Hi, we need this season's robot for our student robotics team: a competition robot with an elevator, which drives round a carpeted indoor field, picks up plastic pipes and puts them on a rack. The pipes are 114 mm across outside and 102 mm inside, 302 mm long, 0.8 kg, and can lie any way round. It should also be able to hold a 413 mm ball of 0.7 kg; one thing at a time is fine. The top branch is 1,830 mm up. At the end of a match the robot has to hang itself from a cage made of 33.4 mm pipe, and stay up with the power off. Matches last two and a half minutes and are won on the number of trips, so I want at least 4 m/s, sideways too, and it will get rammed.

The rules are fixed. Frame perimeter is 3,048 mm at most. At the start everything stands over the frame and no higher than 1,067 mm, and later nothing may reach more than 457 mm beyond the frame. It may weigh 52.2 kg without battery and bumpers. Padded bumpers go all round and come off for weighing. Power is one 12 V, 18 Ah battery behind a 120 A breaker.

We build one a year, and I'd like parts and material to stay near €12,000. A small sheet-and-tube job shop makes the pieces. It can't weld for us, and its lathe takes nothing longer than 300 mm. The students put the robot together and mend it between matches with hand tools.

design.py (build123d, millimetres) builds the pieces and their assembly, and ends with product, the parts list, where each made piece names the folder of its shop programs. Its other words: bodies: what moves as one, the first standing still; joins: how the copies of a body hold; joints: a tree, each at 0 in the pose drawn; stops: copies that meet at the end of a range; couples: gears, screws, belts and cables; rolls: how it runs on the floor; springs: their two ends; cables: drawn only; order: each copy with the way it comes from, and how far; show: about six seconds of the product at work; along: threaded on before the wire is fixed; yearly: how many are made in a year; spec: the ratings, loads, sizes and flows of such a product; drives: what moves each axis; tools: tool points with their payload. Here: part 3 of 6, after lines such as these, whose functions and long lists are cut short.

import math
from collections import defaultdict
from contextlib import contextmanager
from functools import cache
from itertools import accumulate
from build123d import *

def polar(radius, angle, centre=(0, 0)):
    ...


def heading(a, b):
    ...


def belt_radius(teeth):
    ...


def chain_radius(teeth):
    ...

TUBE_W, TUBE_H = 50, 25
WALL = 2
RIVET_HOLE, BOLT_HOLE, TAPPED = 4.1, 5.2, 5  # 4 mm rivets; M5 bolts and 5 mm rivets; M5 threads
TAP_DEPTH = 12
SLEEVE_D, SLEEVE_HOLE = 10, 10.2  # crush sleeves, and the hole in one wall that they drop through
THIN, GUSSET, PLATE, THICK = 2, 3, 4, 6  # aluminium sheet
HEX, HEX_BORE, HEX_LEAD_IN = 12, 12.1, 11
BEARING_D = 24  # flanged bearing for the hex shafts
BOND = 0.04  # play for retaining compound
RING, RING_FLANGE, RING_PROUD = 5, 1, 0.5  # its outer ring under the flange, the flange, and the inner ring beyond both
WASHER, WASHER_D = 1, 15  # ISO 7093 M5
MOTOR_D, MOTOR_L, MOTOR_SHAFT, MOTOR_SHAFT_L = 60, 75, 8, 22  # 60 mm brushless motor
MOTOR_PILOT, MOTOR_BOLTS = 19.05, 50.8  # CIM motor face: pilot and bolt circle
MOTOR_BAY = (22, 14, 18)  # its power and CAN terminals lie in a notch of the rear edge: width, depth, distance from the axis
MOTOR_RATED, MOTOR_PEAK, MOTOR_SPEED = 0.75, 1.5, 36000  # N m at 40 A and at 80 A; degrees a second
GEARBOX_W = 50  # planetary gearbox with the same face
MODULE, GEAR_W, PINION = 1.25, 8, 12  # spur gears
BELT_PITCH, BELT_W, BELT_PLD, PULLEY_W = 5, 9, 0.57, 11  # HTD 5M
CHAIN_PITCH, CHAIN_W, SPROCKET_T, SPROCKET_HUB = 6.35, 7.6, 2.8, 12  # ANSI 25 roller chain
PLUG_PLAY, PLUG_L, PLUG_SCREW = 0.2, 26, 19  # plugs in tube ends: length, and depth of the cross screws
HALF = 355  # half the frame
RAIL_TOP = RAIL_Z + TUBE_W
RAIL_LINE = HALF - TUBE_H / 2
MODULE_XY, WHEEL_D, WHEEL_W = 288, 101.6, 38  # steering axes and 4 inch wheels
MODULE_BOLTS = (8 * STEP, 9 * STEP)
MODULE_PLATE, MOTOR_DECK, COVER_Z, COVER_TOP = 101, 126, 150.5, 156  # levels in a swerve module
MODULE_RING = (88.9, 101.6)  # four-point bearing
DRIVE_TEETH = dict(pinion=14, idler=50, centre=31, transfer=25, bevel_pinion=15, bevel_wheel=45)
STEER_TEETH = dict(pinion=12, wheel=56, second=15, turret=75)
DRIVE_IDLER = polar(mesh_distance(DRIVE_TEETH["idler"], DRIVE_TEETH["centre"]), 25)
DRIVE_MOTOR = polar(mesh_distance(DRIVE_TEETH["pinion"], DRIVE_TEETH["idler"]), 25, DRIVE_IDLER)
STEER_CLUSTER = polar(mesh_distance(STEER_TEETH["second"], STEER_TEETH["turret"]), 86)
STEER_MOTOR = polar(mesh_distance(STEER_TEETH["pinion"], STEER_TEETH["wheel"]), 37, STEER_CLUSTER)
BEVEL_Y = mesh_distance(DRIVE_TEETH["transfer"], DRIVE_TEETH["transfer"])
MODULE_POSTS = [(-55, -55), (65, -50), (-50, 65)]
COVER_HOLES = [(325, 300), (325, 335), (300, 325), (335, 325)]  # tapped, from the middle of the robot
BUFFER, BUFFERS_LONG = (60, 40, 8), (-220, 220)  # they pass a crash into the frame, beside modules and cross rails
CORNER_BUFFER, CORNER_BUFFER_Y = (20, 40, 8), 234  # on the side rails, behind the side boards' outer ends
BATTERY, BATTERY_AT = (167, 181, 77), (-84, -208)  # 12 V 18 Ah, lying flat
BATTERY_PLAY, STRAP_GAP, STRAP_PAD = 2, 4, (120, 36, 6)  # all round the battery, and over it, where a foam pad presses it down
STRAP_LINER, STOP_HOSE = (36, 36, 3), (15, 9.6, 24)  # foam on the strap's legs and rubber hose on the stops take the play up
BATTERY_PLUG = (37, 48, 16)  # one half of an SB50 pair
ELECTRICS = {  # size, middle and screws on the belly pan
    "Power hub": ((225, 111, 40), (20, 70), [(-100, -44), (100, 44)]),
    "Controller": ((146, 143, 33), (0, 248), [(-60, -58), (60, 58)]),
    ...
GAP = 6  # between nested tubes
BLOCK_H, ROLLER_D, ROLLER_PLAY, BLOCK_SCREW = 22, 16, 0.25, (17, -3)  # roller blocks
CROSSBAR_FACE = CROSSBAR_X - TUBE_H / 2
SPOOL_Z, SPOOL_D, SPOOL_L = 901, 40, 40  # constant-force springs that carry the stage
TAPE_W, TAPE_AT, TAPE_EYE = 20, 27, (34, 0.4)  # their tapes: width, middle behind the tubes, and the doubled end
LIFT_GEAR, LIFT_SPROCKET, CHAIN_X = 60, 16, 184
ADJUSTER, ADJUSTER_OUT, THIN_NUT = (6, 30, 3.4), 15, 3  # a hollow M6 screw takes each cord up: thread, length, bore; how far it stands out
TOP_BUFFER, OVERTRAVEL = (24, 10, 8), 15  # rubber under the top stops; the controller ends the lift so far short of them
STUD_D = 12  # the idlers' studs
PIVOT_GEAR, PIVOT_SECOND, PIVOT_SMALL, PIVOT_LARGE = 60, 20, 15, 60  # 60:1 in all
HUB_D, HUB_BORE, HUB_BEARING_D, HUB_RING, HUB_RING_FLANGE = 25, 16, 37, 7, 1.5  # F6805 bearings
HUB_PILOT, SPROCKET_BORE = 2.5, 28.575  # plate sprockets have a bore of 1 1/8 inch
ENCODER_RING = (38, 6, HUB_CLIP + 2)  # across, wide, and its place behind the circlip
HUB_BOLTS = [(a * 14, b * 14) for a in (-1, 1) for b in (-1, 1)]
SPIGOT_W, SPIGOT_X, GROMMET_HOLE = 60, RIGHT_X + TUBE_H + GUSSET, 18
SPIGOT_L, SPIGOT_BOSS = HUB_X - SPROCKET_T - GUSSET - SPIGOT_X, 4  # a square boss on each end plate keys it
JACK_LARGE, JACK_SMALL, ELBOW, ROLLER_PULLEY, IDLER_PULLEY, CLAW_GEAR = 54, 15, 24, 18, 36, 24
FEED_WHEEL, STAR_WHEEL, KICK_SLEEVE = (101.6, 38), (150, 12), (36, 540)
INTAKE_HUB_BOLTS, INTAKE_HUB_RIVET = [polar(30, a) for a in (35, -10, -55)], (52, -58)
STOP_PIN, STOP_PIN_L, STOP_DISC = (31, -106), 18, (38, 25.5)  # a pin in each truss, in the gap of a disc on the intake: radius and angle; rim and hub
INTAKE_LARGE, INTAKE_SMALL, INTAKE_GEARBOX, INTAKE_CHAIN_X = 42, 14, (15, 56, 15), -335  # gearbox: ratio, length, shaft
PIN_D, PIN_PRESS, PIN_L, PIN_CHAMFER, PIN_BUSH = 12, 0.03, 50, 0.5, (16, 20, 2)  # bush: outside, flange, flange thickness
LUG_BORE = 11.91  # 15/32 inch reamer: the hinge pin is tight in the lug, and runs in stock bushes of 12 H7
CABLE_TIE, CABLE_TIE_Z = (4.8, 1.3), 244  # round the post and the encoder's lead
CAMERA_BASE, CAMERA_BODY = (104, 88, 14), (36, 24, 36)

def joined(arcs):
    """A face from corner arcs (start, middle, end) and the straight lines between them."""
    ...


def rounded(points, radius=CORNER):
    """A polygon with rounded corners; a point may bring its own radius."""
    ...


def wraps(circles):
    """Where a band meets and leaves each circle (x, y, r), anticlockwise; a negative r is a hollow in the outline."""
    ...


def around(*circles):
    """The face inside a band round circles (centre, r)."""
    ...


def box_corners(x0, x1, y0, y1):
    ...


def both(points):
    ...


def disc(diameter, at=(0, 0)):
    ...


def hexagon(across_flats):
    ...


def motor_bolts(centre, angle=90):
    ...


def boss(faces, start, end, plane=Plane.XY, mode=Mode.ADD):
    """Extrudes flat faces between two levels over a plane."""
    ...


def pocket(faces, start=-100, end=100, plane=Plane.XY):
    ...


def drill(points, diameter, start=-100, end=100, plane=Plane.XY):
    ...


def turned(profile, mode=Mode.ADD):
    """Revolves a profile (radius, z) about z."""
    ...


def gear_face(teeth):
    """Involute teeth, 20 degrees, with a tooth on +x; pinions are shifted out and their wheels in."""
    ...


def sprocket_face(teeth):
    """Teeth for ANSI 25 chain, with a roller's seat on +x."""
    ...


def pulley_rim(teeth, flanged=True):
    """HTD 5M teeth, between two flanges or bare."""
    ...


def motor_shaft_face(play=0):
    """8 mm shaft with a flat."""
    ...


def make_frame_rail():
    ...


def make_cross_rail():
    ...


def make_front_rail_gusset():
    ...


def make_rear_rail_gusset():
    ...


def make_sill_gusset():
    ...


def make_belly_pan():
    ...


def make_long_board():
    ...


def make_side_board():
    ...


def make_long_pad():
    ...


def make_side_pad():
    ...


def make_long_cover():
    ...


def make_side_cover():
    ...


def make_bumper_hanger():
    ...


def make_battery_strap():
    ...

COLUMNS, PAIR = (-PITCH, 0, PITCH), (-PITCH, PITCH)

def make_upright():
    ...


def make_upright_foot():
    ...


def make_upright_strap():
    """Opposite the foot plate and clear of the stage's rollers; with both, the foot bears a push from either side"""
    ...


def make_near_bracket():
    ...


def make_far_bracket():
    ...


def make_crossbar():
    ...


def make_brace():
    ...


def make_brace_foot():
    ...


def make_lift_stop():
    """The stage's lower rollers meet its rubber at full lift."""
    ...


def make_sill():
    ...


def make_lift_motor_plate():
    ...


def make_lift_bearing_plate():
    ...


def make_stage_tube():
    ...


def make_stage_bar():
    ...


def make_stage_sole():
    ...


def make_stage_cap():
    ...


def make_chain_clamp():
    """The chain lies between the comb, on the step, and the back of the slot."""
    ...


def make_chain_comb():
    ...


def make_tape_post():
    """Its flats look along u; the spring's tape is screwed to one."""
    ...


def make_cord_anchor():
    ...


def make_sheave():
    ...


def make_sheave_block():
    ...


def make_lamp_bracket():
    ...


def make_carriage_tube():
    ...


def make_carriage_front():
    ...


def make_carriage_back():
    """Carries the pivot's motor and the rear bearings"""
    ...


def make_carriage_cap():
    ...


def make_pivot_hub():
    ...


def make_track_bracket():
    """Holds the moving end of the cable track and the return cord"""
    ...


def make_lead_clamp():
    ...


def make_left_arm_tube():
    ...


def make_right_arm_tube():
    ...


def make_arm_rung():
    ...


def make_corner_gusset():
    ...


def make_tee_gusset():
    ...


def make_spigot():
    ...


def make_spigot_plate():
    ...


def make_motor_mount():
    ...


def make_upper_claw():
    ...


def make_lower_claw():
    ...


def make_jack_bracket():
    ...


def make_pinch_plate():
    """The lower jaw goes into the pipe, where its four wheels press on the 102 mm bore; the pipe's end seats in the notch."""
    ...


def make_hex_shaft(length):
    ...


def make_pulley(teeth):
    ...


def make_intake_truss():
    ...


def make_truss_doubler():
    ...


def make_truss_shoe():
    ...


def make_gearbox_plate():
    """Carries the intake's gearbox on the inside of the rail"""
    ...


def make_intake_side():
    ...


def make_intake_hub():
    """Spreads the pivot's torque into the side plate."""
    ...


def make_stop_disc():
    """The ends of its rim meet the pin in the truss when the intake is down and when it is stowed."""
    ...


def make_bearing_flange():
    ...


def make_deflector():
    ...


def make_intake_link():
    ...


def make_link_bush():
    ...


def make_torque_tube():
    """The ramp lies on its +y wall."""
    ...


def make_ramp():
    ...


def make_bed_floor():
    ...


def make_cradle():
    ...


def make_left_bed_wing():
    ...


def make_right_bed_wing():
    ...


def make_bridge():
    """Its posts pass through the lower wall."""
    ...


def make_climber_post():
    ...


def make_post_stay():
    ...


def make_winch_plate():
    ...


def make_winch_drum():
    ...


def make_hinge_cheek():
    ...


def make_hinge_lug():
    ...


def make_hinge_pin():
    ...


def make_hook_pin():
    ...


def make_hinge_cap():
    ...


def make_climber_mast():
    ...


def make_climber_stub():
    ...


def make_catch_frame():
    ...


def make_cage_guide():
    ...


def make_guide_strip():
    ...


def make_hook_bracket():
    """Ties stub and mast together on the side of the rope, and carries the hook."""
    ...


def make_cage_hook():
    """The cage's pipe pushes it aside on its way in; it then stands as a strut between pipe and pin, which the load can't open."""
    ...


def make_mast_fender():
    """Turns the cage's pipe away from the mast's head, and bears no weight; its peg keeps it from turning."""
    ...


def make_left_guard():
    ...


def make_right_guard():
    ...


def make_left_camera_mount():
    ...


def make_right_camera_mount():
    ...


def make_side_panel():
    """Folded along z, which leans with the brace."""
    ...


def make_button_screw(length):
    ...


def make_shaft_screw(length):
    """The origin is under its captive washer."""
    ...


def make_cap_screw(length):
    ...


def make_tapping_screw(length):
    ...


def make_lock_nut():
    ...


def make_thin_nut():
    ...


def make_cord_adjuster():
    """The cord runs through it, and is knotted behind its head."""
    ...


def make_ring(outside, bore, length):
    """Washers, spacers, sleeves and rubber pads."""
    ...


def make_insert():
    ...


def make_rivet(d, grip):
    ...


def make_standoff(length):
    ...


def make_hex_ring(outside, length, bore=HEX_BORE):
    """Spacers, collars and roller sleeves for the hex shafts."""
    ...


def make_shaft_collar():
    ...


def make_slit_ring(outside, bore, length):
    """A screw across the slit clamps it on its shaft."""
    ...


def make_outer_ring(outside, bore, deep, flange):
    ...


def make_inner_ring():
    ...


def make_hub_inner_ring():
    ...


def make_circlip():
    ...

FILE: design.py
def make_flanged_bush():
    outside, flange, thick = PIN_BUSH
    bore, r = PIN_D / 2, (outside + PIN_PRESS) / 2
    with BuildPart() as bush:
        turned([(bore, -PLATE), (r, -PLATE), (r, 0), (flange / 2, 0), (flange / 2, thick), (bore, thick)])
    return bush.part


MOTOR_HOLES = motor_bolts((0, 0), 0) + motor_bolts((0, 0), 90)


def make_motor_case():
    """Stator, controller and encoder in one can; the face lies on z = 0."""
    r, (wide, deep, floor) = MOTOR_D / 2, MOTOR_BAY
    with BuildPart() as case:
        turned([(4.1, 2), (MOTOR_PILOT / 2, 2), (MOTOR_PILOT / 2, 0), (r - 1, 0), (r, -1), (r, -52), (r - 0.6, -52.5), (r, -53), (r, 3 - MOTOR_L), (r - 3, -MOTOR_L), (0, -MOTOR_L),
                (0, -50), (21.2, -50), (21.2, -12), (4.1, -12)])
        drill(MOTOR_HOLES, TAPPED, -10, 0)
        pocket(rounded(box_corners(-wide / 2, wide / 2, floor, MOTOR_D)), -MOTOR_L, deep - MOTOR_L)
    return case.part


def make_motor_rotor(pinion=0, level=0):
    """With the pinion of a swerve module on it, if one is given."""
    with BuildPart() as rotor:
        turned([(0, -49.8), (21, -49.8), (21, -12.2), (MOTOR_SHAFT / 2, -12.2), (MOTOR_SHAFT / 2, 3), (0, 3)])
        boss(motor_shaft_face(), 3, level or MOTOR_SHAFT_L)
        if pinion:
            boss(disc(MODULE * pinion - 0.4), level, level + 5)
    return rotor.part


def make_motor_pinion():
    with BuildPart() as pinion:
        boss(gear_face(PINION), 0, GEAR_W)
        pocket(motor_shaft_face(BOND))
    return pinion.part


def make_motor_pulley():
    """Bare, so that it comes out through the pilot hole with its motor."""
    with BuildPart() as pulley:
        pulley_rim(PINION, False)
        pocket(motor_shaft_face(BOND))
    return pulley.part


def make_gear(teeth):
    with BuildPart() as gear:
        boss(gear_face(teeth), 0, GEAR_W)
        pocket(hexagon(HEX_BORE))
        if teeth >= 60:
            drill([polar(21, 60 * k) for k in range(6)], 16)
    return gear.part


def make_sprocket(teeth, bore=0):
    """With a hex bore, or a round one for an idler."""
    with BuildPart() as sprocket:
        boss(sprocket_face(teeth), (SPROCKET_HUB - SPROCKET_T) / 2, (SPROCKET_HUB + SPROCKET_T) / 2)
        boss(disc(18), 0, SPROCKET_HUB)
        pocket(disc(bore) if bore else hexagon(HEX_BORE))
    return sprocket.part


def make_plate_sprocket(teeth, bolts):
    with BuildPart() as sprocket:
        boss(sprocket_face(teeth), 0, SPROCKET_T)
        drill([(0, 0)], SPROCKET_BORE)
        drill(bolts, BOLT_HOLE)
        if teeth >= 60:
            pocket([around((polar(46, a - 16), 4), (polar(46, a + 16), 4)) for a in range(0, 360, 90)])
    return sprocket.part


def make_idler_pulley():
    with BuildPart() as pulley:
        pulley_rim(IDLER_PULLEY)
        drill([(0, 0)], 12.1)
    return pulley.part


def make_idler_stud(neck, width, shank):
    """The inner ring of an idler's bearing, on its tapped stud; the shank goes through the tube that carries it."""
    r, foot = STUD_D / 2, [(STUD_D / 2 - 0.5, -shank), (STUD_D / 2, 0.5 - shank), (STUD_D / 2, 0)] if shank else []
    with BuildPart() as stud:
        turned([(0, 14 - shank), (2.5, 14 - shank), (2.5, -shank), *foot, (8, 0), (8, neck - 0.1), (r, neck - 0.1), (r, neck + width + 0.1), (8, neck + width + 0.1), (8, neck + width + 2),
                (0, neck + width + 2)])
    return stud.part

def chain_pins(wheels):
    """The rollers of a chain round two sprockets (centre, teeth, turn)."""
    circles = [(*centre, chain_radius(teeth)) for centre, teeth, _ in wheels]
    seated = []
    for (centre, teeth, turn), (a, b) in zip(wheels, wraps(circles)):
        step = 360 / teeth
        seated.append([polar(chain_radius(teeth), turn + k * step, centre) for k in range(math.ceil((a - turn) / step), math.floor((b - turn) / step) + 1)])
    pins = []
    for wrap, following in zip(seated, seated[::-1]):
        run = math.dist(wrap[-1], following[0])
        links = round(run / CHAIN_PITCH)
        pins += wrap + [polar(k * run / links, heading(wrap[-1], following[0]), wrap[-1]) for k in range(1, links)]
    return pins


def make_chain(wheels, turnbuckle):
    """Inner and outer plates are drawn as one strip on each side"""
    pins = chain_pins(wheels)
    def edge(side):
        points = []
        for before, p, after in zip(pins[-1:] + pins[:-1], pins, pins[1:] + pins[:1]):
            points += [polar(3, heading(before, after) + side * 90, p), polar(1.9, heading(p, after) + side * 90, ((p[0] + after[0]) / 2, (p[1] + after[1]) / 2))]
        return rounded(points, 0).outer_wire()
    strip, gap = Face(edge(-1), [edge(1)]), SPROCKET_T / 2 + 0.15
    with BuildPart() as chain:
        boss(strip, gap, CHAIN_W / 2)
        boss([rounded([polar(1.65, a, p) for a in range(0, 360, 72)], 0) for p in pins], -gap, gap)
        boss(strip, -CHAIN_W / 2, -gap)
        if turnbuckle:
            d, long, place = turnbuckle
            k = min(range(len(pins)), key=lambda k: math.dist(pins[k], place))
            run = Plane((*pins[k], 0), (0, 0, 1), (*polar(1, heading(pins[k - 1], pins[k])), 0))
            boss(disc(d + 0.3), -long / 2, long / 2, run)
    return chain.part


def belt_length(wheels):
    circles = [(*centre, belt_radius(teeth)) for centre, teeth in wheels]
    arcs = wraps(circles)
    return sum(c[2] * math.radians(b - a) + math.dist(polar(c[2], b, c), polar(d[2], b, d)) for c, d, (a, b) in zip(circles, circles[1:] + circles[:1], arcs))


def make_belt(wheels):
    """Round pulleys (centre, teeth); the teeth that lie in the pulleys' grooves are left out"""
    circles = [(*centre, belt_radius(teeth) - BELT_PLD) for centre, teeth in wheels]
    inside = []
    for c, d, (a, b) in zip(circles, circles[1:] + circles[:1], wraps(circles)):
        start = polar(c[2], b, c)
        run, clear = math.dist(start, polar(d[2], b, d)), [math.sqrt(4.4 * r) + 2 for r in (c[2], d[2])]
        inside.append((polar(c[2], a, c), polar(c[2], (a + b) / 2, c), start))
        for k in range(int((run - sum(clear)) / BELT_PITCH) + 1):
            inside += [(polar(-deep, b, polar(clear[0] + k * BELT_PITCH + along, b + 90, start)),) * 3 for along, deep in ((-1.7, 0), (0, 1.9), (1.7, 0))]
    with BuildPart() as belt:
        boss(Face(around(*((c[:2], c[2] + 1.75) for c in circles)).outer_wire(), [joined(inside).outer_wire()]), (PULLEY_W - BELT_W) / 2, (PULLEY_W + BELT_W) / 2)
    return belt.part


def make_roller_wheel(d, width):
    rim, hub, web = d / 2 - max(4, d / 14), 11, 5
    with BuildPart() as wheel:
        boss(disc(d), 0, width)
        pocket(hexagon(HEX))
        if d > 40:
            for face, floor in ((0, (width - web) / 2), (width, (width + web) / 2)):
                turned([(hub, face), (rim, face), (rim - 1, floor), (hub + 1, floor)], Mode.SUBTRACT)
    return wheel.part


def make_spoked_wheel(d, width):
    with BuildPart() as wheel:
        boss(disc(d), 0, width)
        pocket(hexagon(HEX))
        pocket([around((polar(13.5, a), 2.2), (polar(d / 2 - 7, a + 45), 3)) for a in range(0, 360, 72)])
    return wheel.part


def make_star_wheel():
    d, width = STAR_WHEEL
    with BuildPart() as wheel:
        boss(rounded([polar(r, a + t) for a in range(0, 360, 30) for r, t in ((20, -15), (d / 2, -1.6), (d / 2, 1.6))], 0), 0, width)
        pocket(hexagon(HEX))
    return wheel.part


def make_flap_wheel():
    d, width = STAR_WHEEL
    with BuildPart() as wheel:
        boss(disc(28), 0, width)
        boss(around(((d / 2 - 2, 0), 2), ((0, 0), 5), ((2 - d / 2, 0), 2), ((0, 0), 5)), 0, width)
        pocket(hexagon(HEX))
    return wheel.part


def make_cable_tie():
    """Round a 50 x 25 tube and a lead on its +y face."""
    wide, thick = CABLE_TIE
    corners = box_corners(-TUBE_W / 2, TUBE_W / 2, -TUBE_H / 2, TUBE_H / 2)
    inside = corners[:3] + [(x, TUBE_H / 2 + 3.2) for x in (2, -2)] + corners[3:]
    with BuildPart() as tie:
        boss(Face(around(*((p, thick) for p in inside)).outer_wire(), [rounded(inside, 0).outer_wire()]), -wide / 2, wide / 2)
        boss(rounded(box_corners(-2, 6, -TUBE_H / 2 - 5.6, -TUBE_H / 2), 1), -4, 4)
    return tie.part


def make_gearbox_case(length):
    half = GEARBOX_W / 2
    with BuildPart() as case:
        boss(rounded(box_corners(-half, half, -half, half), 4), -length, 0)
        boss(disc(MOTOR_PILOT), 0, 2)
        turned([(0, -length), (MOTOR_PILOT / 2 + 0.05, -length), (MOTOR_PILOT / 2 + 0.05, 2.2 - length), (18.2, 2.2 - length), (18.2, -12), (7.6, -12), (7.6, 2), (0, 2)], Mode.SUBTRACT)
        drill(motor_bolts((0, 0), 45) + motor_bolts((0, 0), 135), TAPPED, -10, 0)
    return case.part


def make_gearbox_output(length, shaft):
    """The planet carriers and the output shaft."""
    with BuildPart() as output:
        turned([(0, MOTOR_SHAFT_L + 0.5 - length), (4.3, MOTOR_SHAFT_L + 0.5 - length), (4.3, 2.4 - length), (18, 2.4 - length), (18, -12.2), (7.5, -12.2), (7.5, 2.5), (0, 2.5)])
        boss(hexagon(HEX), 2.5, shaft)
        drill([(0, 0)], TAPPED, shaft - TAP_DEPTH, shaft)
    return output.part


PLUG = box_corners(*(s * (side - 2 * WALL - PLUG_PLAY) / 2 for side in (TUBE_W, TUBE_H) for s in (-1, 1)))
ROLLER_X, ROLLER_Y = TUBE_W / 2 + ROLLER_D / 2 + ROLLER_PLAY, TUBE_H / 2 + GAP + 1
SIDE_ROLLER_Y = TUBE_H / 2 + GAP - ROLLER_PLAY - ROLLER_D / 2


def make_tube_plug():
    with BuildPart() as plug:
        boss(rounded(PLUG, 1), -PLUG_L, 0)
        drill([(x, 0) for x in PAIR], TAPPED, -TAP_DEPTH - 2, 0)
        drill([(x, -PLUG_SCREW) for x in PAIR], TAPPED, plane=Plane.XZ)
    return plug.part


def make_roller_block():
    """Plugs into a tube's end; +y looks at the tube that it runs on."""
    h, mid = TUBE_H / 2, BLOCK_H / 2
    with BuildPart() as block:
        boss(rounded(PLUG, 1), -PLUG_L, 0)
        boss(rounded(box_corners(-TUBE_W / 2, TUBE_W / 2, -h, h), 1), 0, BLOCK_H)
        boss(around(((-ROLLER_X, mid), 8), ((ROLLER_X, mid), 8)), -h, -2, Plane.XZ)
        boss([disc(11, (s * ROLLER_X, mid)) for s in (-1, 1)], -ROLLER_Y, -h, Plane.XZ)
        drill([(SIDE_ROLLER_Y, mid)], ROLLER_D + 2, -4, 4, Plane.YZ)
        drill([(SIDE_ROLLER_Y, mid)], 3, -10, 10, Plane.YZ)
        drill([(s * ROLLER_X, mid) for s in (-1, 1)], 6, -ROLLER_Y, -h, Plane.XZ)
        drill([(x, -PLUG_SCREW) for x in PAIR], TAPPED, plane=Plane.XZ)
        drill([(0, -PLUG_SCREW)], TAPPED, 16, 30, Plane.YZ)
        drill([(0, -PLUG_SCREW)], TAPPED, -30, -16, Plane.YZ)
        drill(both([BLOCK_SCREW]), TAPPED, BLOCK_H - TAP_DEPTH - 2, BLOCK_H)
        drill([(x, mid) for x in COLUMNS], RIVET_HOLE, h - 4, h, Plane.XZ)
    return block.part


def make_block_rollers():
    mid = BLOCK_H / 2
    with BuildPart() as rollers:
        boss([disc(ROLLER_D, (s * ROLLER_X, mid)) for s in (-1, 1)], -ROLLER_Y - 7, -ROLLER_Y, Plane.XZ)
        boss([disc(9, (s * ROLLER_X, mid)) for s in (-1, 1)], -ROLLER_Y - 9.5, -ROLLER_Y - 7, Plane.XZ)
        boss([disc(6, (s * ROLLER_X, mid)) for s in (-1, 1)], -ROLLER_Y, -TUBE_H / 2, Plane.XZ)
        boss(disc(ROLLER_D, (SIDE_ROLLER_Y, mid)), -4, 4, Plane.YZ)
        boss(disc(3, (SIDE_ROLLER_Y, mid)), -10, 10, Plane.YZ)
    return rollers.part


def make_spring_spool():
    r = SPOOL_D / 2
    with BuildPart() as spool:
        turned([(0, 14), (2.5, 14), (2.5, 0), (6, 0), (6, 12), (r + 2, 12), (r + 2, 16), (12, 16), (12, SPOOL_L - 2), (r + 2, SPOOL_L - 2), (r + 2, SPOOL_L), (0, SPOOL_L)])
    return spool.part


def make_spring_roll():
    with BuildPart() as roll:
        boss(disc(SPOOL_D), TAPE_AT - TAPE_W / 2, TAPE_AT + TAPE_W / 2)
        drill([(0, 0)], 24)
    return roll.part


def make_tape_eye():
    long, thick = TAPE_EYE
    with BuildPart() as eye:
        boss(rounded(box_corners(-TAPE_W / 2, TAPE_W / 2, -9, long - 9), 4), 0, thick)
        drill([(0, 0)], BOLT_HOLE)
    return eye.part


def make_tension_spring(outside, wire, length):
    """Along x, from inside one eye to inside the other; its coils are drawn as a tube"""
    r = outside / 2 - wire
    with BuildPart() as spring:
        boss(Face(disc(outside).outer_wire(), [disc(2 * r).outer_wire()]), 2 * r, length - 2 * r, Plane.YZ)
        for middle, root in ((r, 2 * r), (length - r, length - 2 * r - wire)):
            boss(Face(disc(outside, (middle, 0)).outer_wire(), [disc(2 * r, (middle, 0)).outer_wire()]), -wire / 2, wire / 2)
            boss(rounded(box_corners(root + 0.1, root + wire - 0.1, -r - wire / 2, r + wire / 2), 0), -wire / 2, wire / 2)
    return spring.part


# ---------------------------------------------------------------- swerve module: the origin is on the floor, x and y run inward
def gear_disc(teeth, at=(0, 0)):
    return disc(MODULE * teeth - 0.4, at)


MODULE_EDGE = MODULE_XY - HALF
MODULE_DECK = [(MODULE_POSTS[0], 12), (MODULE_POSTS[1], 8), (DRIVE_MOTOR, 31), (STEER_MOTOR, 31), (MODULE_POSTS[2], 8)]
MODULE_SCREWS = [p for b in MODULE_BOLTS for p in ((MODULE_XY - b, MODULE_XY - RAIL_LINE), (MODULE_XY - RAIL_LINE, MODULE_XY - b))]
MODULE_COVER_HOLES = [(MODULE_XY - x, MODULE_XY - y) for x, y in COVER_HOLES]
DECK_TOP, TURRET_TOP = MOTOR_DECK + 5, MODULE_PLATE + 11
STEER_GEARS, DRIVE_GEARS = DECK_TOP + 1, DECK_TOP + 8


def make_module_frame():
    e = MODULE_EDGE
    with BuildPart() as frame:
        boss(rounded([(e, e), (96, e), (96, e + TUBE_H + 2), (58, -18), (42, 42, 30), (-18, 58), (e + TUBE_H + 2, 96), (e, 96)], 4), RAIL_TOP, MODULE_PLATE)
        boss(disc(116), RAIL_TOP, MODULE_PLATE)
        boss([disc(10, p) for p in MODULE_POSTS], MODULE_PLATE, COVER_Z)
        boss(around(*MODULE_DECK), MOTOR_DECK, DECK_TOP)
        boss(disc(8, DRIVE_IDLER), DECK_TOP, COVER_Z)
        drill([(0, 0)], MODULE_RING[1], RAIL_TOP, MODULE_PLATE)
        drill([(0, 0)], 14.1, MOTOR_DECK, DECK_TOP)
        drill([STEER_CLUSTER], 8.1, MOTOR_DECK, DECK_TOP)
        drill([DRIVE_MOTOR, STEER_MOTOR], MOTOR_PILOT + 0.05, MOTOR_DECK, DECK_TOP)
        drill(MODULE_SCREWS, TAPPED, RAIL_TOP, MODULE_PLATE + 2)  # the screws' tips pass close by the posts
    return frame.part


def make_module_cover():
    with BuildPart() as cover:
        boss(around(((MODULE_EDGE + 4,) * 2, 4), ((40, MODULE_EDGE + 4), 4), *MODULE_DECK[1:], ((MODULE_EDGE + 4, 40), 4)), COVER_Z, COVER_TOP)
        drill(MODULE_COVER_HOLES, TAPPED, COVER_Z, COVER_TOP)
    return cover.part


def make_module_bearing():
    with BuildPart() as bearing:
        turned([(MODULE_RING[0] / 2 + 0.05, RAIL_TOP), (MODULE_RING[1] / 2, RAIL_TOP), (MODULE_RING[1] / 2, MODULE_PLATE), (MODULE_RING[0] / 2 + 0.05, MODULE_PLATE)])
    return bearing.part


def make_module_fork():
    axle, r = WHEEL_D / 2, MODULE_RING[0] / 2
    leg = rounded([(-30, RAIL_TOP - 2, 0), (-12, axle - 12, 10), (12, axle - 12, 10), (30, RAIL_TOP - 2, 0), (18, RAIL_TOP - 2, 0), (11, axle + 18, 2), (-11, axle + 18, 2), (-18, RAIL_TOP - 2, 0)])
    with BuildPart() as fork:
        turned([(0, RAIL_TOP - 3), (r + 2, RAIL_TOP - 3), (r + 2, RAIL_TOP - 0.05), (r, RAIL_TOP - 0.05), (r, MODULE_PLATE + 0.05), (r + 2, MODULE_PLATE + 0.05), (r + 2, MODULE_PLATE + 3),
                (MODULE * STEER_TEETH["turret"] / 2 - 0.2, MODULE_PLATE + 3), (MODULE * STEER_TEETH["turret"] / 2 - 0.2, TURRET_TOP), (3.2, TURRET_TOP), (3.2, COVER_Z - 6.5), (0, COVER_Z - 6.5)])
        drill([(0, axle)], WHEEL_D + 4, -WHEEL_W / 2 - 2, WHEEL_W / 2 + 2, Plane.XZ)
        drill([(0, BEVEL_Y)], 8.1, 0, TURRET_TOP)
        boss(leg, WHEEL_W / 2 + 5.1, WHEEL_W / 2 + 11, Plane.XZ)
        boss(leg, -WHEEL_W / 2 - 11, -WHEEL_W / 2 - 5.1, Plane.XZ)
        boss(disc(9.5, (0, axle)), -WHEEL_W / 2 - 6, WHEEL_W / 2 + 6, Plane.XZ)
    return fork.part


BEVEL_R = [0.75 * DRIVE_TEETH[n] for n in ("bevel_pinion", "bevel_wheel")]  # module 1.5


def make_module_wheel():
    """The hub with its bevel wheel, about z."""
    back, half = BEVEL_Y - BEVEL_R[0], WHEEL_W / 2
    with BuildPart() as wheel:
        turned([(4.8, -half - 5), (10, -half - 5), (10, -4), (40, -4), (40, -half), (45, -half), (45, half), (40, half), (40, 2), (14, 2), (14, back - 4), (BEVEL_R[1], back - 4), (BEVEL_R[1], back - 0.3),
                (0.7 * BEVEL_R[1], BEVEL_Y - 0.7 * BEVEL_R[0] - 0.3), (10, BEVEL_Y - 0.7 * BEVEL_R[0] - 0.3), (10, half + 5), (4.8, half + 5)])
    return wheel.part


def make_module_tread():
    with BuildPart() as tread:
        boss(disc(WHEEL_D), -WHEEL_W / 2, WHEEL_W / 2)
        drill([(0, 0)], 90)
    return tread.part


def make_bevel_shaft():
    axle, r = WHEEL_D / 2, MODULE * DRIVE_TEETH["transfer"] / 2 - 0.2
    with BuildPart() as shaft:
        turned([(0, axle + 0.7 * BEVEL_R[1]), (0.7 * BEVEL_R[0], axle + 0.7 * BEVEL_R[1]), (BEVEL_R[0], axle + BEVEL_R[1]), (7, axle + BEVEL_R[1] + 1), (7, RAIL_TOP - 3.1), (4, RAIL_TOP - 3.1),
                (4, TURRET_TOP + 0.1), (7, TURRET_TOP + 0.1), (7, TURRET_TOP + 2), (r, TURRET_TOP + 2), (r, TURRET_TOP + 8), (0, TURRET_TOP + 8)])
    return shaft.part


def make_centre_gear():
    with BuildPart() as gear:
        boss(gear_disc(DRIVE_TEETH["transfer"]), TURRET_TOP + 2, TURRET_TOP + 8)
        boss(disc(18), TURRET_TOP + 8, MOTOR_DECK - 0.1)
        boss(disc(14), MOTOR_DECK - 0.1, DECK_TOP + 0.1)
        boss(disc(18), DECK_TOP + 0.1, DRIVE_GEARS)
        boss(gear_disc(DRIVE_TEETH["centre"]), DRIVE_GEARS, DRIVE_GEARS + 5)
        drill([(0, 0)], 7.4, 0, COVER_Z)
    return gear.part


def make_drive_idler():
    with BuildPart() as gear:
        boss(disc(14), DECK_TOP + 0.1, COVER_Z - 0.1)
        boss(gear_disc(DRIVE_TEETH["idler"]), DRIVE_GEARS, DRIVE_GEARS + 5)
        drill([(0, 0)], 8.1, 0, COVER_Z)
        drill([polar(18, 60 * k) for k in range(6)], 14, 0, COVER_Z)
    return gear.part


def make_steering_cluster():
    with BuildPart() as cluster:
        boss(gear_disc(STEER_TEETH["second"]), MODULE_PLATE + 3, TURRET_TOP)
        boss(disc(12), TURRET_TOP, MOTOR_DECK - 0.1)
        boss(disc(8), MOTOR_DECK - 0.1, DECK_TOP + 0.1)
        boss(disc(12), DECK_TOP + 0.1, STEER_GEARS)
        boss(gear_disc(STEER_TEETH["wheel"]), STEER_GEARS, STEER_GEARS + 5)
        drill([polar(20, 60 * k) for k in range(6)], 16, STEER_GEARS, COVER_Z)
    return cluster.part


# ---------------------------------------------------------------- electrics
def make_block(long, wide, high):
    """Sensors and hook-and-loop pads."""
    with BuildPart() as block:
        boss(rounded(box_corners(-long / 2, long / 2, -wide / 2, wide / 2), 2), 0, high)
    return block.part


def make_battery():
    x, y, z = BATTERY
    with BuildPart() as battery:
        boss(rounded(box_corners(-y / 2, y / 2, 0, z)), -x / 2, x / 2 - 12, Plane.YZ)
        boss(rounded(box_corners(-y / 2 + 30, y / 2 - 30, 0, z)), x / 2 - 12, x / 2, Plane.YZ)
        boss([rounded(box_corners(s * (y / 2 - 20), s * (y / 2 - 8), z - 22, z - 16), 0) for s in (-1, 1)], x / 2 - 12, x / 2, Plane.YZ)  # terminals
    return battery.part


SOCKET_FLOOR = 0.65  # of a unit's height


def unit_sockets(size, row):
    long, wide, _ = size
    ways = max(2, int(long // 20))
    return [((k - (ways - 1) / 2) * 0.7 * long / ways, row * (wide / 2 - 9)) for k in range(ways)]


def make_electric_unit(name):
    size, _, screws = ELECTRICS[name]
    long, wide, high = size
    floor = SOCKET_FLOOR * high
    with BuildPart() as unit:
        boss(rounded(box_corners(-long / 2, long / 2, -wide / 2, wide / 2), 6), 0, floor + 2)
        boss(rounded(box_corners(6 - long / 2, long / 2 - 6, -wide / 6, wide / 6), 2), floor + 2, high)
        pocket([rounded(box_corners(x - 5, x + 5, y - 4, y + 4), 0) for row in ((-1, 0, 1) if name == "Power hub" else (-1, 1)) for x, y in unit_sockets(size, row)], floor)
        drill(screws, TAPPED, 0, 8.5)
    return unit.part


def make_camera():
    wide, deep, high = CAMERA_BODY
    with BuildPart() as camera:
        boss(rounded(box_corners(-wide / 2, wide / 2, -deep / 2, deep / 2)), 0, high)
        boss(disc(28, (0, high / 2)), deep / 2, deep / 2 + 16, Plane.XZ)
        drill([(0, high / 2)], 20, deep / 2 + 12, deep / 2 + 16, Plane.XZ)
        drill([(0, 0)], TAPPED, 0, 9)
    return camera.part


def make_status_lamp():
    with BuildPart() as lamp:
        revolve(rounded([(0, -30, 0), (11, -30, 0), (11, 0, 0), (15, 0, 0), (15, 46, 12), (0, 46, 0)]).moved(Plane.XZ.location), Axis.Z)
    return lamp.part


# ================================================================ list of pieces
PIECES, MAKERS = {}, {}
ALUMINIUM, SHEET, SHAFTING, NYLON = "aluminium 6061-T6", "aluminium 5052-H32", "aluminium 7075-T6", "PA12"
BLACK, SMOKED, ORANGE, ANODISED = "#1b1c20 plastic", "#23252a plastic", "#e2571e plastic", "anodised black"


def made(name, make, material=ALUMINIUM, finish="aluminium", *sizes):
    PIECES[name] = {"folder": name.lower().replace(" ", "_").replace(".", "_"), "material": material, "finish": finish}
    MAKERS[name] = (make, sizes)
    return name


def bought(name, sold_as, make, *sizes, **data):
    PIECES[name] = {"bought": sold_as, **data}
    MAKERS[name] = (make, sizes)
    return name


def tapped(*holes):
    """M5 threads (from, to) of a bought unit."""
    return [{"male": False, "d": TAPPED, "pitch": 0.8, "from": list(a), "to": list(b)} for a, b in holes]


def tapped_along_z(points, start, end):
    return tapped(*(((*p, start), (*p, end)) for p in points))


def screw(length):
    standard, make = ("ISO7380", make_button_screw) if length <= 60 else ("ISO4762", make_cap_screw)
    return bought(f"Screw M5x{length}", f"{standard} M5x{length}", make, length)


def tapping_screw(length):
    return bought(f"Tapping screw 4.2x{length}", f"TAPPING 4.2x{length}", make_tapping_screw, length)


def rivet(d, grip):
    metal, finish = ("steel", "zinc steel") if d > 4 else ("aluminium", "aluminium")
    return bought(f"Rivet {d} grip {grip}", f"{metal} blind rivet {d} mm, dome head, for a grip of {grip} mm", make_rivet, d, grip, material=metal, finish=finish, set=True)


def sleeve(length):
    return bought(f"Sleeve {length:g}", f"aluminium spacer 10 x 5.2 x {length:g}", make_ring, SLEEVE_D, BOLT_HOLE, length, material="aluminium", finish=ANODISED)


def standoff(length):
    threads = tapped_along_z([(0, 0)], 0, length) if length < 45 else tapped_along_z([(0, 0)], 0, 16) + tapped_along_z([(0, 0)], length, length - 16)
    return bought(f"Standoff {length:g}", f"round standoff 10 x {length:g}, M5 both ends", make_standoff, length, material="aluminium", finish=ANODISED, threads=threads)


def spacer(length):
    return bought(f"Hex spacer {length:g}", f"shaft spacer, 12 mm hex bore, {length:g} long", make_hex_ring, 16.5, length, material="acetal (POM)", finish=BLACK)


def hex_shaft(length):
    return made(f"Hex shaft {length:g}", make_hex_shaft, SHAFTING, ANODISED, length)


def pulley(teeth):
    return made(f"Pulley {teeth}T", make_pulley, NYLON, BLACK, teeth), PULLEY_W


def gear(teeth):
    kind, material, finish = ("hard-anodised", SHAFTING, ANODISED) if teeth >= 60 else ("hardened steel", "steel", "blackened steel")
    return bought(f"Gear {teeth}T", f"{kind} spur gear, module 1.25, {teeth} teeth, 12 mm hex bore", make_gear, teeth, material=material, finish=finish), GEAR_W


def sprocket(teeth):
    return bought(f"Sprocket {teeth}T", f"sprocket ANSI 25, {teeth} teeth, 12 mm hex bore", make_sprocket, teeth, material=SHAFTING, finish=ANODISED), SPROCKET_HUB


def wheel(size, finish="black rubber", make=make_roller_wheel):
    return bought(f"Wheel {size[0]:g}x{size[1]}", f"rubber roller wheel {size[0]:g} x {size[1]}, 12 mm hex bore", make, *size, material="rubber", finish=finish), size[1]


for name, make in {
    "Frame rail": make_frame_rail, "Cross rail": make_cross_rail, "Belly pan": make_belly_pan, "Upright": make_upright, "Upright foot": make_upright_foot,
    "Near bracket": make_near_bracket, "Far bracket": make_far_bracket, "Crossbar": make_crossbar, "Brace": make_brace, "Brace foot": make_brace_foot, "Sill": make_sill, "Lift stop": make_lift_stop,
    "Lift motor plate": make_lift_motor_plate, "Lift bearing plate": make_lift_bearing_plate, "Stage tube": make_stage_tube, "Stage bar": make_stage_bar,
    "Stage sole": make_stage_sole, "Stage cap": make_stage_cap, "Chain clamp": make_chain_clamp, "Upright strap": make_upright_strap, "Cord anchor": make_cord_anchor,
    "Front rail gusset": make_front_rail_gusset, "Rear rail gusset": make_rear_rail_gusset, "Sill gusset": make_sill_gusset, "Track bracket": make_track_bracket, "Carriage tube": make_carriage_tube,
    "Carriage front": make_carriage_front, "Carriage back": make_carriage_back, "Carriage cap": make_carriage_cap, "Left arm tube": make_left_arm_tube,
    "Right arm tube": make_right_arm_tube, "Arm rung": make_arm_rung, "Corner gusset": make_corner_gusset, "Tee gusset": make_tee_gusset, "Spigot": make_spigot,
    "Spigot plate": make_spigot_plate, "Jack bracket": make_jack_bracket, "Intake truss": make_intake_truss, "Truss doubler": make_truss_doubler, "Truss shoe": make_truss_shoe,
    "Gearbox plate": make_gearbox_plate, "Intake hub": make_intake_hub, "Link bush": make_link_bush, "Bridge": make_bridge, "Climber post": make_climber_post,
    "Post stay": make_post_stay, "Winch plate": make_winch_plate, "Winch drum": make_winch_drum, "Hinge cheek": make_hinge_cheek, "Hinge lug": make_hinge_lug,
    "Hinge cap": make_hinge_cap, "Climber mast": make_climber_mast, "Climber stub": make_climber_stub, "Catch frame": make_catch_frame,
    "Stop disc": make_stop_disc, "Bearing flange": make_bearing_flange, "Torque tube": make_torque_tube, "Hook bracket": make_hook_bracket, "Cage hook": make_cage_hook,
}.items():
    made(name, make)
for name, make in {"Bumper hanger": make_bumper_hanger, "Battery strap": make_battery_strap, "Left guard": make_left_guard, "Right guard": make_right_guard}.items():
    made(name, make, SHEET)
for name, make in {"Upper claw": make_upper_claw, "Lower claw": make_lower_claw, "Intake side": make_intake_side, "Ramp": make_ramp, "Bed floor": make_bed_floor,
                   "Left bed wing": make_left_bed_wing, "Right bed wing": make_right_bed_wing, "Cage guide": make_cage_guide}.items():
    made(name, make, "PC", SMOKED)
for name, make in {"Sheave block": make_sheave_block, "Lamp bracket": make_lamp_bracket, "Lead clamp": make_lead_clamp, "Cradle": make_cradle,
                   "Left camera mount": make_left_camera_mount, "Right camera mount": make_right_camera_mount}.items():
    made(name, make, NYLON, BLACK)
made("Motor mount", make_motor_mount, NYLON, ORANGE)
made("Mast fender", make_mast_fender, NYLON, ORANGE)
made("Intake link", make_intake_link, "PC", "#55585f plastic")
made("Guide strip", make_guide_strip, "PC", "#4a4e55 plastic")
made("Side panel", make_side_panel, "PC", "#34373b plastic")
made("Pinch plate", make_pinch_plate, "phenolic laminate", BLACK)
made("Pivot hub", make_pivot_hub, SHAFTING)
made("Chain comb", make_chain_comb, SHAFTING)
made("Tape post", make_tape_post, SHAFTING)
made("Deflector", make_deflector, "acetal (POM)", "white plastic")
made("Hinge pin", make_hinge_pin, "stainless steel 303", "stainless steel")
made("Hook pin", make_hook_pin, "stainless steel 303", "stainless steel")
made("Sheave", make_sheave, "acetal (POM)", "white plastic")
for part, (long, side, material, finish) in {"board": (make_long_board, make_side_board, "plywood", "#7a1118 paint"), "pad": (make_long_pad, make_side_pad, "foam", "grey foam"),
                                             "cover": (make_long_cover, make_side_cover, "fabric", "#96141f fabric")}.items():
    made(f"Long {part}", long, material, finish)
    made(f"Side {part}", side, material, finish)

STEEL = dict(material="steel", finish="steel")
BRUSHLESS = "brushless motor 60 mm, 12 V, 6000 rpm, 80 A peak, with controller and encoder"
CASE, ROTOR = dict(material="aluminium", finish=ANODISED, grams=340), dict(grams=200, **STEEL)
HEX_BEARING, HUB_BEARING = "flanged ball bearing, 12 mm hex bore x 24 x 6", "flanged ball bearing F6805, 25 x 37 x 7"
ROLLER_BLOCK, SPRING = "inline roller block for 50 x 25 tube, three ball bearings", "constant-force spring 70 N x 20 mm on its spool"
PLUG_THREADS = tapped(*(((x, s * PLUG[2][1], -PLUG_SCREW), (x, 0, -PLUG_SCREW)) for x in PAIR for s in (-1, 1)))
bought("Shaft screw", "button head screw M5 x 10 with captive large washer (ISO 10644) and threadlocking patch (DIN 267-28)", make_shaft_screw, 10, material="steel", finish="zinc steel",
       threads=[{"male": True, "d": TAPPED, "pitch": 0.8, "from": [0, 0, 0], "to": [0, 0, WASHER - 10]}])
bought("Lock nut", "ISO7040 M5", make_lock_nut)
bought("Thin nut", "ISO4035 M6", make_thin_nut)
bought("Cord adjuster", "hollow cable adjuster M6 x 30", make_cord_adjuster, material="steel", finish="zinc steel",
       threads=[{"male": True, "d": ADJUSTER[0], "pitch": 1, "from": [0, 0, 0], "to": [0, 0, -ADJUSTER[1]]}])
bought("Washer", "large washer ISO 7093 M5", make_ring, WASHER_D, 5.3, WASHER, material="steel", finish="zinc steel")
bought("Grommet", "rubber cable grommet 18 x 12", make_ring, GROMMET_HOLE, 12, GUSSET + SPIGOT_BOSS, material="rubber", finish="black rubber")
bought("Insert", "INSERT M5x8", make_insert)
bought("Shaft collar", "clamp collar, 12 mm hex bore", make_shaft_collar, material="aluminium", finish=ANODISED)
bought("Bearing outer ring", HEX_BEARING, make_outer_ring, BEARING_D, 17.1, RING, RING_FLANGE, **STEEL)
bought("Bearing inner ring", HEX_BEARING, make_inner_ring, **STEEL)
bought("Hub bearing outer ring", HUB_BEARING, make_outer_ring, HUB_BEARING_D, 29.1, HUB_RING - HUB_RING_FLANGE, HUB_RING_FLANGE, **STEEL)
bought("Hub bearing inner ring", HUB_BEARING, make_hub_inner_ring, **STEEL)
bought("Circlip", "circlip DIN 471, 25 mm shaft", make_circlip, material="spring steel", finish="blackened steel", flexible=True)
bought("Hinge bush", "flanged bronze bush 12 x 16 x 6", make_flanged_bush, material="bronze", finish="bronze")
bought("Motor", BRUSHLESS, make_motor_case, threads=tapped_along_z(MOTOR_HOLES, 0, -10), **CASE)
bought("Rotor", BRUSHLESS, make_motor_rotor, **ROTOR)
bought("Motor pinion", "motor pinion, module 1.25, 12 teeth, 8 mm bore with flat", make_motor_pinion, **STEEL)
bought("Motor pulley", "motor pulley HTD 5M, 12 teeth, 8 mm bore with flat", make_motor_pulley, material="aluminium", finish="aluminium")
bought("Pivot sprocket", "plate sprocket ANSI 25, 60 teeth", make_plate_sprocket, PIVOT_LARGE, HUB_BOLTS, material=SHAFTING, finish="aluminium")
bought("Intake sprocket", "plate sprocket ANSI 25, 42 teeth", make_plate_sprocket, INTAKE_LARGE, INTAKE_HUB_BOLTS, material=SHAFTING, finish=ANODISED)
bought("Stop pin", "steel standoff 10 x 18, M5 through", make_standoff, STOP_PIN_L, threads=tapped_along_z([(0, 0)], 0, STOP_PIN_L), **STEEL)
bought("Idler sprocket", "idler sprocket ANSI 25, 16 teeth, on a ball-bearing stud", make_sprocket, LIFT_SPROCKET, 12.1, material="steel", finish="blackened steel")
bought("Idler sprocket stud", PIECES["Idler sprocket"]["bought"], make_idler_stud, CROSSBAR_FACE - CHAIN_X - SPROCKET_HUB / 2, SPROCKET_HUB, TUBE_H,
       threads=tapped_along_z([(0, 0)], -TUBE_H, 14 - TUBE_H), **STEEL)
bought("Idler pulley", "idler pulley HTD 5M, 36 teeth, on a ball-bearing stud", make_idler_pulley, material="PA6", finish=BLACK)
bought("Idler pulley stud", PIECES["Idler pulley"]["bought"], make_idler_stud, 10, PULLEY_W, 0, threads=tapped_along_z([(0, 0)], 0, 14), material="steel", finish="blackened steel")
bought("Tube plug", "tube plug for 50 x 25 tube", make_tube_plug, material="aluminium", finish="aluminium", threads=PLUG_THREADS + tapped_along_z([(x, 0) for x in PAIR], 0, -TAP_DEPTH - 2))
bought("Roller block", ROLLER_BLOCK, make_roller_block, material="aluminium", finish="aluminium",
       threads=PLUG_THREADS + tapped_along_z(both([BLOCK_SCREW]), BLOCK_H, BLOCK_H - TAP_DEPTH - 2) + tapped(*(((s * PLUG[2][0], 0, -PLUG_SCREW), (s * 16, 0, -PLUG_SCREW)) for s in (-1, 1))))
bought("Block rollers", ROLLER_BLOCK, make_block_rollers, material="steel", finish="blackened steel")
bought("Spring spool", SPRING, make_spring_spool, material="PA6", finish=ORANGE, threads=tapped_along_z([(0, 0)], 0, 14))
bought("Spring roll", SPRING, make_spring_roll, material="stainless steel", finish="stainless steel", grams=110)
bought("Spring eye", SPRING, make_tape_eye, material="stainless steel", finish="stainless steel")
bought("Star wheel", "compliant star wheel 150 x 12, 12 mm hex bore", make_star_wheel, material="rubber", finish="black rubber")

bought("Flap wheel", "compliant wheel with two flaps, 150 x 12, 12 mm hex bore", make_flap_wheel, material="rubber", finish="black rubber")
bought("Cable tie", "cable tie 4.8 x 250, nylon, 220 N", make_cable_tie, material="PA6", finish=BLACK, flexible=True)
bought("Kick sleeve", "roller sleeve 36 x 540, 12 mm hex bore", make_hex_ring, *KICK_SLEEVE, HEX, material="rubber", finish="black rubber", grams=330)
bought("Battery", "sealed lead-acid battery 12 V 18 Ah", make_battery, material="ABS", finish=BLACK, grams=5800)
bought("Battery plug", "two-pole battery plug SB50, 120 A with 6 AWG", make_block, *BATTERY_PLUG, material="PC", finish="#b3202a plastic", grams=45)
bought("Bumper buffer", "self-adhesive hard rubber buffer 60 x 40 x 8", make_block, *BUFFER, material="rubber", finish="black rubber")
bought("Corner buffer", "self-adhesive hard rubber buffer 20 x 40 x 8", make_block, *CORNER_BUFFER, material="rubber", finish="black rubber")
bought("Top buffer", "self-adhesive rubber buffer 24 x 10 x 8", make_block, *TOP_BUFFER, material="rubber", finish="black rubber")
bought("Battery pad", "self-adhesive foam pad 120 x 36 x 6", make_block, *STRAP_PAD, material="foam", finish="grey foam")
bought("Strap liner", "self-adhesive foam pad 36 x 36 x 3", make_block, *STRAP_LINER, material="foam", finish="grey foam")
bought("Stop hose", "rubber hose 3/8 inch x 15, 24 long", make_ring, *STOP_HOSE, material="rubber", finish="black rubber")
bought("Camera", "global-shutter USB camera, 5 V", make_camera, material="ABS", finish=BLACK, grams=45, threads=tapped_along_z([(0, 0)], 0, 9))
bought("Status lamp", "robot signal lamp, 22 mm, LED, 12 V, amber", make_status_lamp, material="PC", finish="#ff5a1e plastic", grams=40,
       threads=[{"male": True, "d": 22, "pitch": 1.5, "from": [0, 0, 0], "to": [0, 0, -30]}])
bought("Lamp nut", "lamp nut M22 x 1.5", make_ring, 29, 22, 6, material="PA6", finish=BLACK, threads=[{"male": False, "d": 22, "pitch": 1.5, "from": [0, 0, 0], "to": [0, 0, 6]}])
bought("Pipe sensor", "time-of-flight distance sensor, CAN, 12 V", make_block, 30, 20, 10, material="ABS", finish=BLACK, grams=8)
bought("Home sensor", "hall-effect limit switch, 5 V", make_block, 30, 16, 4, material="ABS", finish=BLACK, grams=4)
bought("Home magnet", "neodymium magnet 8 x 3", make_ring, 8, 0, GUSSET, **STEEL)
bought("Pivot encoder ring", "absolute encoder, magnetic ring on a clamp collar, 25 mm bore", make_slit_ring, ENCODER_RING[0], HUB_D, ENCODER_RING[1], material="steel", finish="blackened steel")
bought("Pivot encoder reader", "absolute encoder, reading head, CAN, 12 V", make_block, 24, 10, 10, material="ABS", finish=BLACK, grams=5)
bought("Shaft encoder", "absolute through-bore encoder, 5 V, its hub a clamp collar for 12 mm", make_ring, 36, 20.2, 16, material="ABS", finish="#3a3d44 plastic", grams=20)
bought("Shaft encoder hub", PIECES["Shaft encoder"]["bought"], make_slit_ring, 20, LUG_BORE + PIN_PRESS, 16.4, material="aluminium", finish=ANODISED)
for name, sold_as, finish, grams in [
        ("Power hub", "power distribution hub, 12 V: 20 channels to 40 A, 10 with small fuses, CAN terminator", BLACK, 520), ("Controller", "robot controller, 12 V: terminated CAN port, digital inputs with fused 5 V, servo and lamp outputs", "grey plastic", 330),
        ("Main breaker", "main circuit breaker, 120 A, with stop button", BLACK, 110), ("Radio", "robot radio, 12 V", "white plastic", 150),
        ("Vision computer", "single-board vision computer with 12 V regulator", BLACK, 160), ("Gyro", "inertial sensor, CAN, 12 V", BLACK, 30)]:
    bought(name, sold_as, make_electric_unit, name, material="ABS", finish=finish, grams=grams, threads=tapped_along_z(ELECTRICS[name][2], 0, 8.5))

SWERVE = "swerve module: steering and drive gearbox with wheel, CAN encoder and two brushless motors, 12 V"
GEARS = dict(material="steel", finish="dark grey steel")
bought("Module frame", SWERVE, make_module_frame, material=SHAFTING, finish=ANODISED, threads=tapped_along_z(MODULE_SCREWS, RAIL_TOP, MODULE_PLATE))
bought("Module cover", SWERVE, make_module_cover, material=SHAFTING, finish=ANODISED, threads=tapped_along_z(MODULE_COVER_HOLES, COVER_TOP, COVER_Z))
bought("Module bearing", SWERVE, make_module_bearing, **STEEL)
bought("Module encoder", SWERVE, make_block, 26, 26, 5, material="ABS", finish=BLACK)
bought("Module fork", SWERVE, make_module_fork, material=SHAFTING, finish="aluminium")
bought("Module wheel", SWERVE, make_module_wheel, material="aluminium", finish="aluminium")
bought("Module tread", SWERVE, make_module_tread, material="rubber", finish="black rubber")
bought("Bevel shaft", SWERVE, make_bevel_shaft, **GEARS)
bought("Centre gear", SWERVE, make_centre_gear, **GEARS)
bought("Drive idler", SWERVE, make_drive_idler, **GEARS)
bought("Steering cluster", SWERVE, make_steering_cluster, **GEARS)
bought("Module motor", SWERVE, make_motor_case, **CASE)
bought("Drive rotor", SWERVE, make_motor_rotor, DRIVE_TEETH["pinion"], DRIVE_GEARS - MOTOR_DECK, **ROTOR)
bought("Steering rotor", SWERVE, make_motor_rotor, STEER_TEETH["pinion"], STEER_GEARS - MOTOR_DECK, **ROTOR)


@cache
def shape(name):
    make, sizes = MAKERS[name]
    return make(*sizes)


# ================================================================ putting it together
PLACES, BODIES = defaultdict(list), defaultdict(list, chassis=[])
JOINS, JOINTS, COUPLES, DRIVES, STOPS, SPRINGS, ORDER = [], [], [], [], [], [], []
BENCHES = [ORDER]
UP, DOWN, PLUS_X, MINUS_X, PLUS_Y, MINUS_Y = (0, 0, 1), (0, 0, -1), (1, 0, 0), (-1, 0, 0), (0, 1, 0), (0, -1, 0)
FLAT, ALONG_X, ALONG_Y = Location(), Plane.YZ.location, Plane.XZ.location  # z of the last two runs along +x and along -y


def at(frame, point=(0, 0), level=0, out=1, turn=0):
    """A place in a frame; out = -1 turns the piece over."""
    return frame * Pos(*point, level) * Rot(0, 0, turn) * Rot(90 - 90 * out, 0, 0)


def way(frame, x=0, y=0, z=0):
    return tuple(round(v, 6) for v in (frame * Pos(x, y, z)).position - frame.position)


def spot(place):
    return [round(v, 4) for v in place.position]


def copy(name, place, body):
    PLACES[name].append(place)
    BODIES[body].append(f"{name}-{len(PLACES[name])}")
    return BODIES[body][-1]


def step(copies, source, travel=40):
    """One step of the order; source is a direction, or a list of moves outward."""
    if not BENCHES[-1]:
        BENCHES[-1].append({"put": copies})
    else:
        BENCHES[-1].append({"put": copies, **({"path": source} if isinstance(source, list) else {"from": source, "travel": travel})})
    return copies


def put(name, place, body, source=None, travel=40, join=None):
    """One copy, which comes from its own +z unless told otherwise."""
    new, = step([copy(name, place, body)], source or way(place, z=1), travel)
    if join:
        JOINS.append([new, *join])
    return new


def fix(name, frame, points, level, out, body):
    """Screws, rivets, washers or nuts on one face."""
    length = MAKERS[name][1][-1] if MAKERS[name][1] else 10
    return step([copy(name, at(frame, p, level, out), body) for p in points], way(frame, z=out), length + 8)


def bolt(length, frame, points, level, out, grip, body):
    fix(screw(length), frame, points, level, out, body)
    fix("Lock nut", frame, points, level - out * grip, -out, body)


def rivets(plate, d, grip, frame, points, level, out, body):
    """Blind rivets through the copy of that plate which was put last; their mandrels upset the far end."""
    JOINS.extend([new, f"{plate}-{len(PLACES[plate])}", "stake"] for new in fix(rivet(d, grip), frame, points, level, out, body))


def crush_sleeves(across, frame, points, level, out, body, proud=0):
    """Dropped through the wide holes in a tube's wall at that level, onto the other wall, so that bolts don't draw the walls in"""
    step([copy(sleeve(round(across - WALL + proud, 1)), at(frame, p, level + out * proud, -out), body) for p in points], way(frame, z=out), across + 8)


def inserts(frame, points, level, out, body, host):
    JOINS.extend([new, host, "press"] for new in step([copy("Insert", at(frame, p, level, out), body) for p in points], way(frame, z=out), 16))  # melted in


@contextmanager
def bench(name, source, travel=200):
    """What is built aside and then put on as one."""
    BENCHES.append([])
    yield
    steps = BENCHES.pop()
    BENCHES[-1].append({"group": name, "steps": steps})
    step([f"@{name}"], source, travel)


def hinge(name, parent, place, **more):
    JOINTS.append({"name": name, "type": "hinge", "on": parent, "moves": name, "at": spot(place), "axis": way(place, z=1), **more})


def geared(follower, driver, ratio, between, **more):
    COUPLES.append({"follows": follower, "drive": driver, "ratio": ratio, "between": between, **more})


def drive(joint, by, ratio, motors=1, efficiency=0.9, per=1, **more):
    """per: degrees of the gearing's output for one unit of the joint."""
    gain = motors * abs(ratio) * efficiency * (1 if per == 1 else math.radians(per) * 1000)
    DRIVES.append({"joint": joint, "by": by, "rated": round(MOTOR_RATED * gain, 1), "peak": round(MOTOR_PEAK * gain, 1), "speed": round(MOTOR_SPEED / abs(ratio) / per), **more})


def meshing(centre, teeth, turn, other, other_teeth):
    """How far a gear must be turned to mesh with one that is turned by turn."""
    line = heading(centre, other)
    return line + 180 + ((line - turn) * teeth / 360 + 0.5) * 360 / other_teeth


def motor(name, parent, frame, point, face, out, plate, pinion, level, turn=0, clock=90, drop=0, bay=90):
    """A motor behind a plate, or on two sleeves of length drop; its shaft points toward out, and carries the pinion or pulley; its terminals look toward bay."""
    if drop:
        step([copy(sleeve(drop), at(frame, p, face, out), parent) for p in motor_bolts(point, clock)], way(frame, z=-out))
    case, rotor = step([copy("Motor", at(frame, point, face, out, bay - 90 * out), parent), copy("Rotor", at(frame, point, face, out, turn), name)], way(frame, z=-out), 40)
    fix(screw((12 if plate <= THICK else 16) + drop), frame, motor_bolts(point, clock), face + out * (plate + drop), out, parent)
    wheel_ = put(pinion, at(frame, point, level, 1, turn), name, way(frame, z=out), 20, (rotor, "glue"))  # retaining compound; the flat takes the torque
    hinge(name, parent, at(frame, point, face))
    return [case, rotor], wheel_


def gearmotor(name, parent, frame, point, face, out, plate, gearbox, clock, bay, extra=""):
    """A planetary gearbox with its motor behind a plate; name is the body of its output."""
    ratio, length, shaft = gearbox
    sold_as, title = f"planetary gearbox {ratio}:1{extra}, with brushless motor 12 V", name.split()[0].capitalize()
    front, back = at(frame, point, face, out), at(frame, point, face - out * length, out)
    case, output, can, rotor = step([
        copy(bought(f"{title} gearbox", sold_as, make_gearbox_case, length, material="aluminium", finish=ANODISED,
                    threads=tapped_along_z(motor_bolts((0, 0), 45) + motor_bolts((0, 0), 135), 0, -10)), front, parent),
        copy(bought(f"{title} gearbox output", sold_as, make_gearbox_output, length, shaft, threads=tapped_along_z([(0, 0)], shaft, shaft - TAP_DEPTH), **STEEL), front, name),
        copy(bought(f"{title} motor", sold_as, make_motor_case, **CASE), at(frame, point, face - out * length, out, bay - 90 * out), parent),
        copy(bought(f"{title} rotor", sold_as, make_motor_rotor, **ROTOR), back, f"{name} rotor")], way(frame, z=-out), shaft + 10)
    fix(screw(12), frame, motor_bolts(point, clock), face + out * plate, out, parent)
    hinge(name, parent, at(frame, point, face))
    hinge(f"{name} rotor", parent, at(frame, point, face - out * length))
    geared(f"{name} rotor", name, ratio, [rotor, output], unit=True)
    return [can, rotor], output


def bearing(place, parent, body, host, kind="Bearing"):
    outer, inner = step([copy(f"{kind} outer ring", place, parent), copy(f"{kind} inner ring", place, body)], way(place, z=1), 16)
    JOINS.append([outer, host, "press"])  # its flange and the shaft's end screw keep it in
    return inner


def axle(name, parent, frame, point, seats, parts, side=90, turn=0, slip=0, sunk=False, between=(), fitted=(), **joint):
    """A hex shaft in flanged bearings, held by a locked screw with a captive washer at each end.

    seats: (level, out, host) of each flange; parts: ((piece, width), level). Spacers or collars locate what isn't a push fit.
    side: the angle from which parts go in between the bearings; slip: how far a gear then slides into mesh;
    sunk: the end spacers go in through the seats, before the bearings; between: stretches that other pieces take up;
    fitted: (level, copy) of parts that are there already."""
    place = lambda level, out=1: at(frame, point, level, out, turn)
    rings = [sorted((level - out * (RING + RING_PROUD), level + out * (RING_FLANGE + RING_PROUD))) for level, out, _ in seats]
    stack = sorted([(*stretch, None) for stretch in rings + list(between)] + [(level, level + width, piece) for (piece, width), level in parts], key=lambda item: item[0])
    pushed = lambda piece: piece is not None and PIECES[piece].get("material") == "rubber"
    for (_, high, before), (low, _, after) in zip(stack[:], stack[1:]):
        gap = round(low - high, 2)
        loose = [piece is not None and not pushed(piece) for piece in (before, after)]
        if gap and gap < 45 and (any(loose) or between):
            stack.append((high, low, spacer(gap)))
        elif gap:
            stack += [(z, z + 8, "Shaft collar") for z, needed in zip((high, low - 8), loose) if needed]
    stack.sort(key=lambda item: item[0])
    start, end, first, last, copies = stack[0][0], stack[-1][1], rings[0], rings[-1], {round(level, 2): new for level, new in fitted}
    inside = [item for item in stack if item[2] and first[0] < item[0] < last[0]]
    ends = {item: out for item, out in ((inside[0], -1), (inside[-1], 1)) if sunk and item[2].startswith("Hex spacer")}
    for (low, high, piece), out in ends.items():
        copies[round(low, 2)] = put(piece, place(low), name, way(frame, z=out), high - low + 20)
    for level, out, host in seats:
        bearing(place(level, out), parent, name, host)
    for low, high, piece in inside:
        if round(low, 2) not in copies:
            source = [way(frame, z=slip), way(frame, *polar(100, side))] if slip and piece.startswith("Gear") else way(frame, *polar(1, side))
            copies[round(low, 2)] = put(piece, place(low), name, source, 80)
    shaft = put(hex_shaft(round(end - start, 2)), place(start), name, way(frame, z=-1), end - start + 10)
    for out, outside in ((-1, [item for item in stack[::-1] if item[0] < first[0]]), (1, [item for item in stack if item[0] > last[0]])):
        for low, _, piece in outside:
            copies[round(low, 2)] = put(piece, place(low), name, way(frame, z=out))
        level = end if out > 0 else start
        fix("Shaft screw", frame, [point], level, out, name)
    for new in copies.values():
        piece = new.rpartition("-")[0]
        if pushed(piece) or piece == "Shaft collar":
            JOINS.append([new, shaft, "press" if pushed(piece) else "clamp"])  # a wheel's bore is moulded under size, and drawn as stretched
    hinge(name, parent, at(frame, point, start), **joint)
    return [copies[round(level, 2)] for _, level in parts]
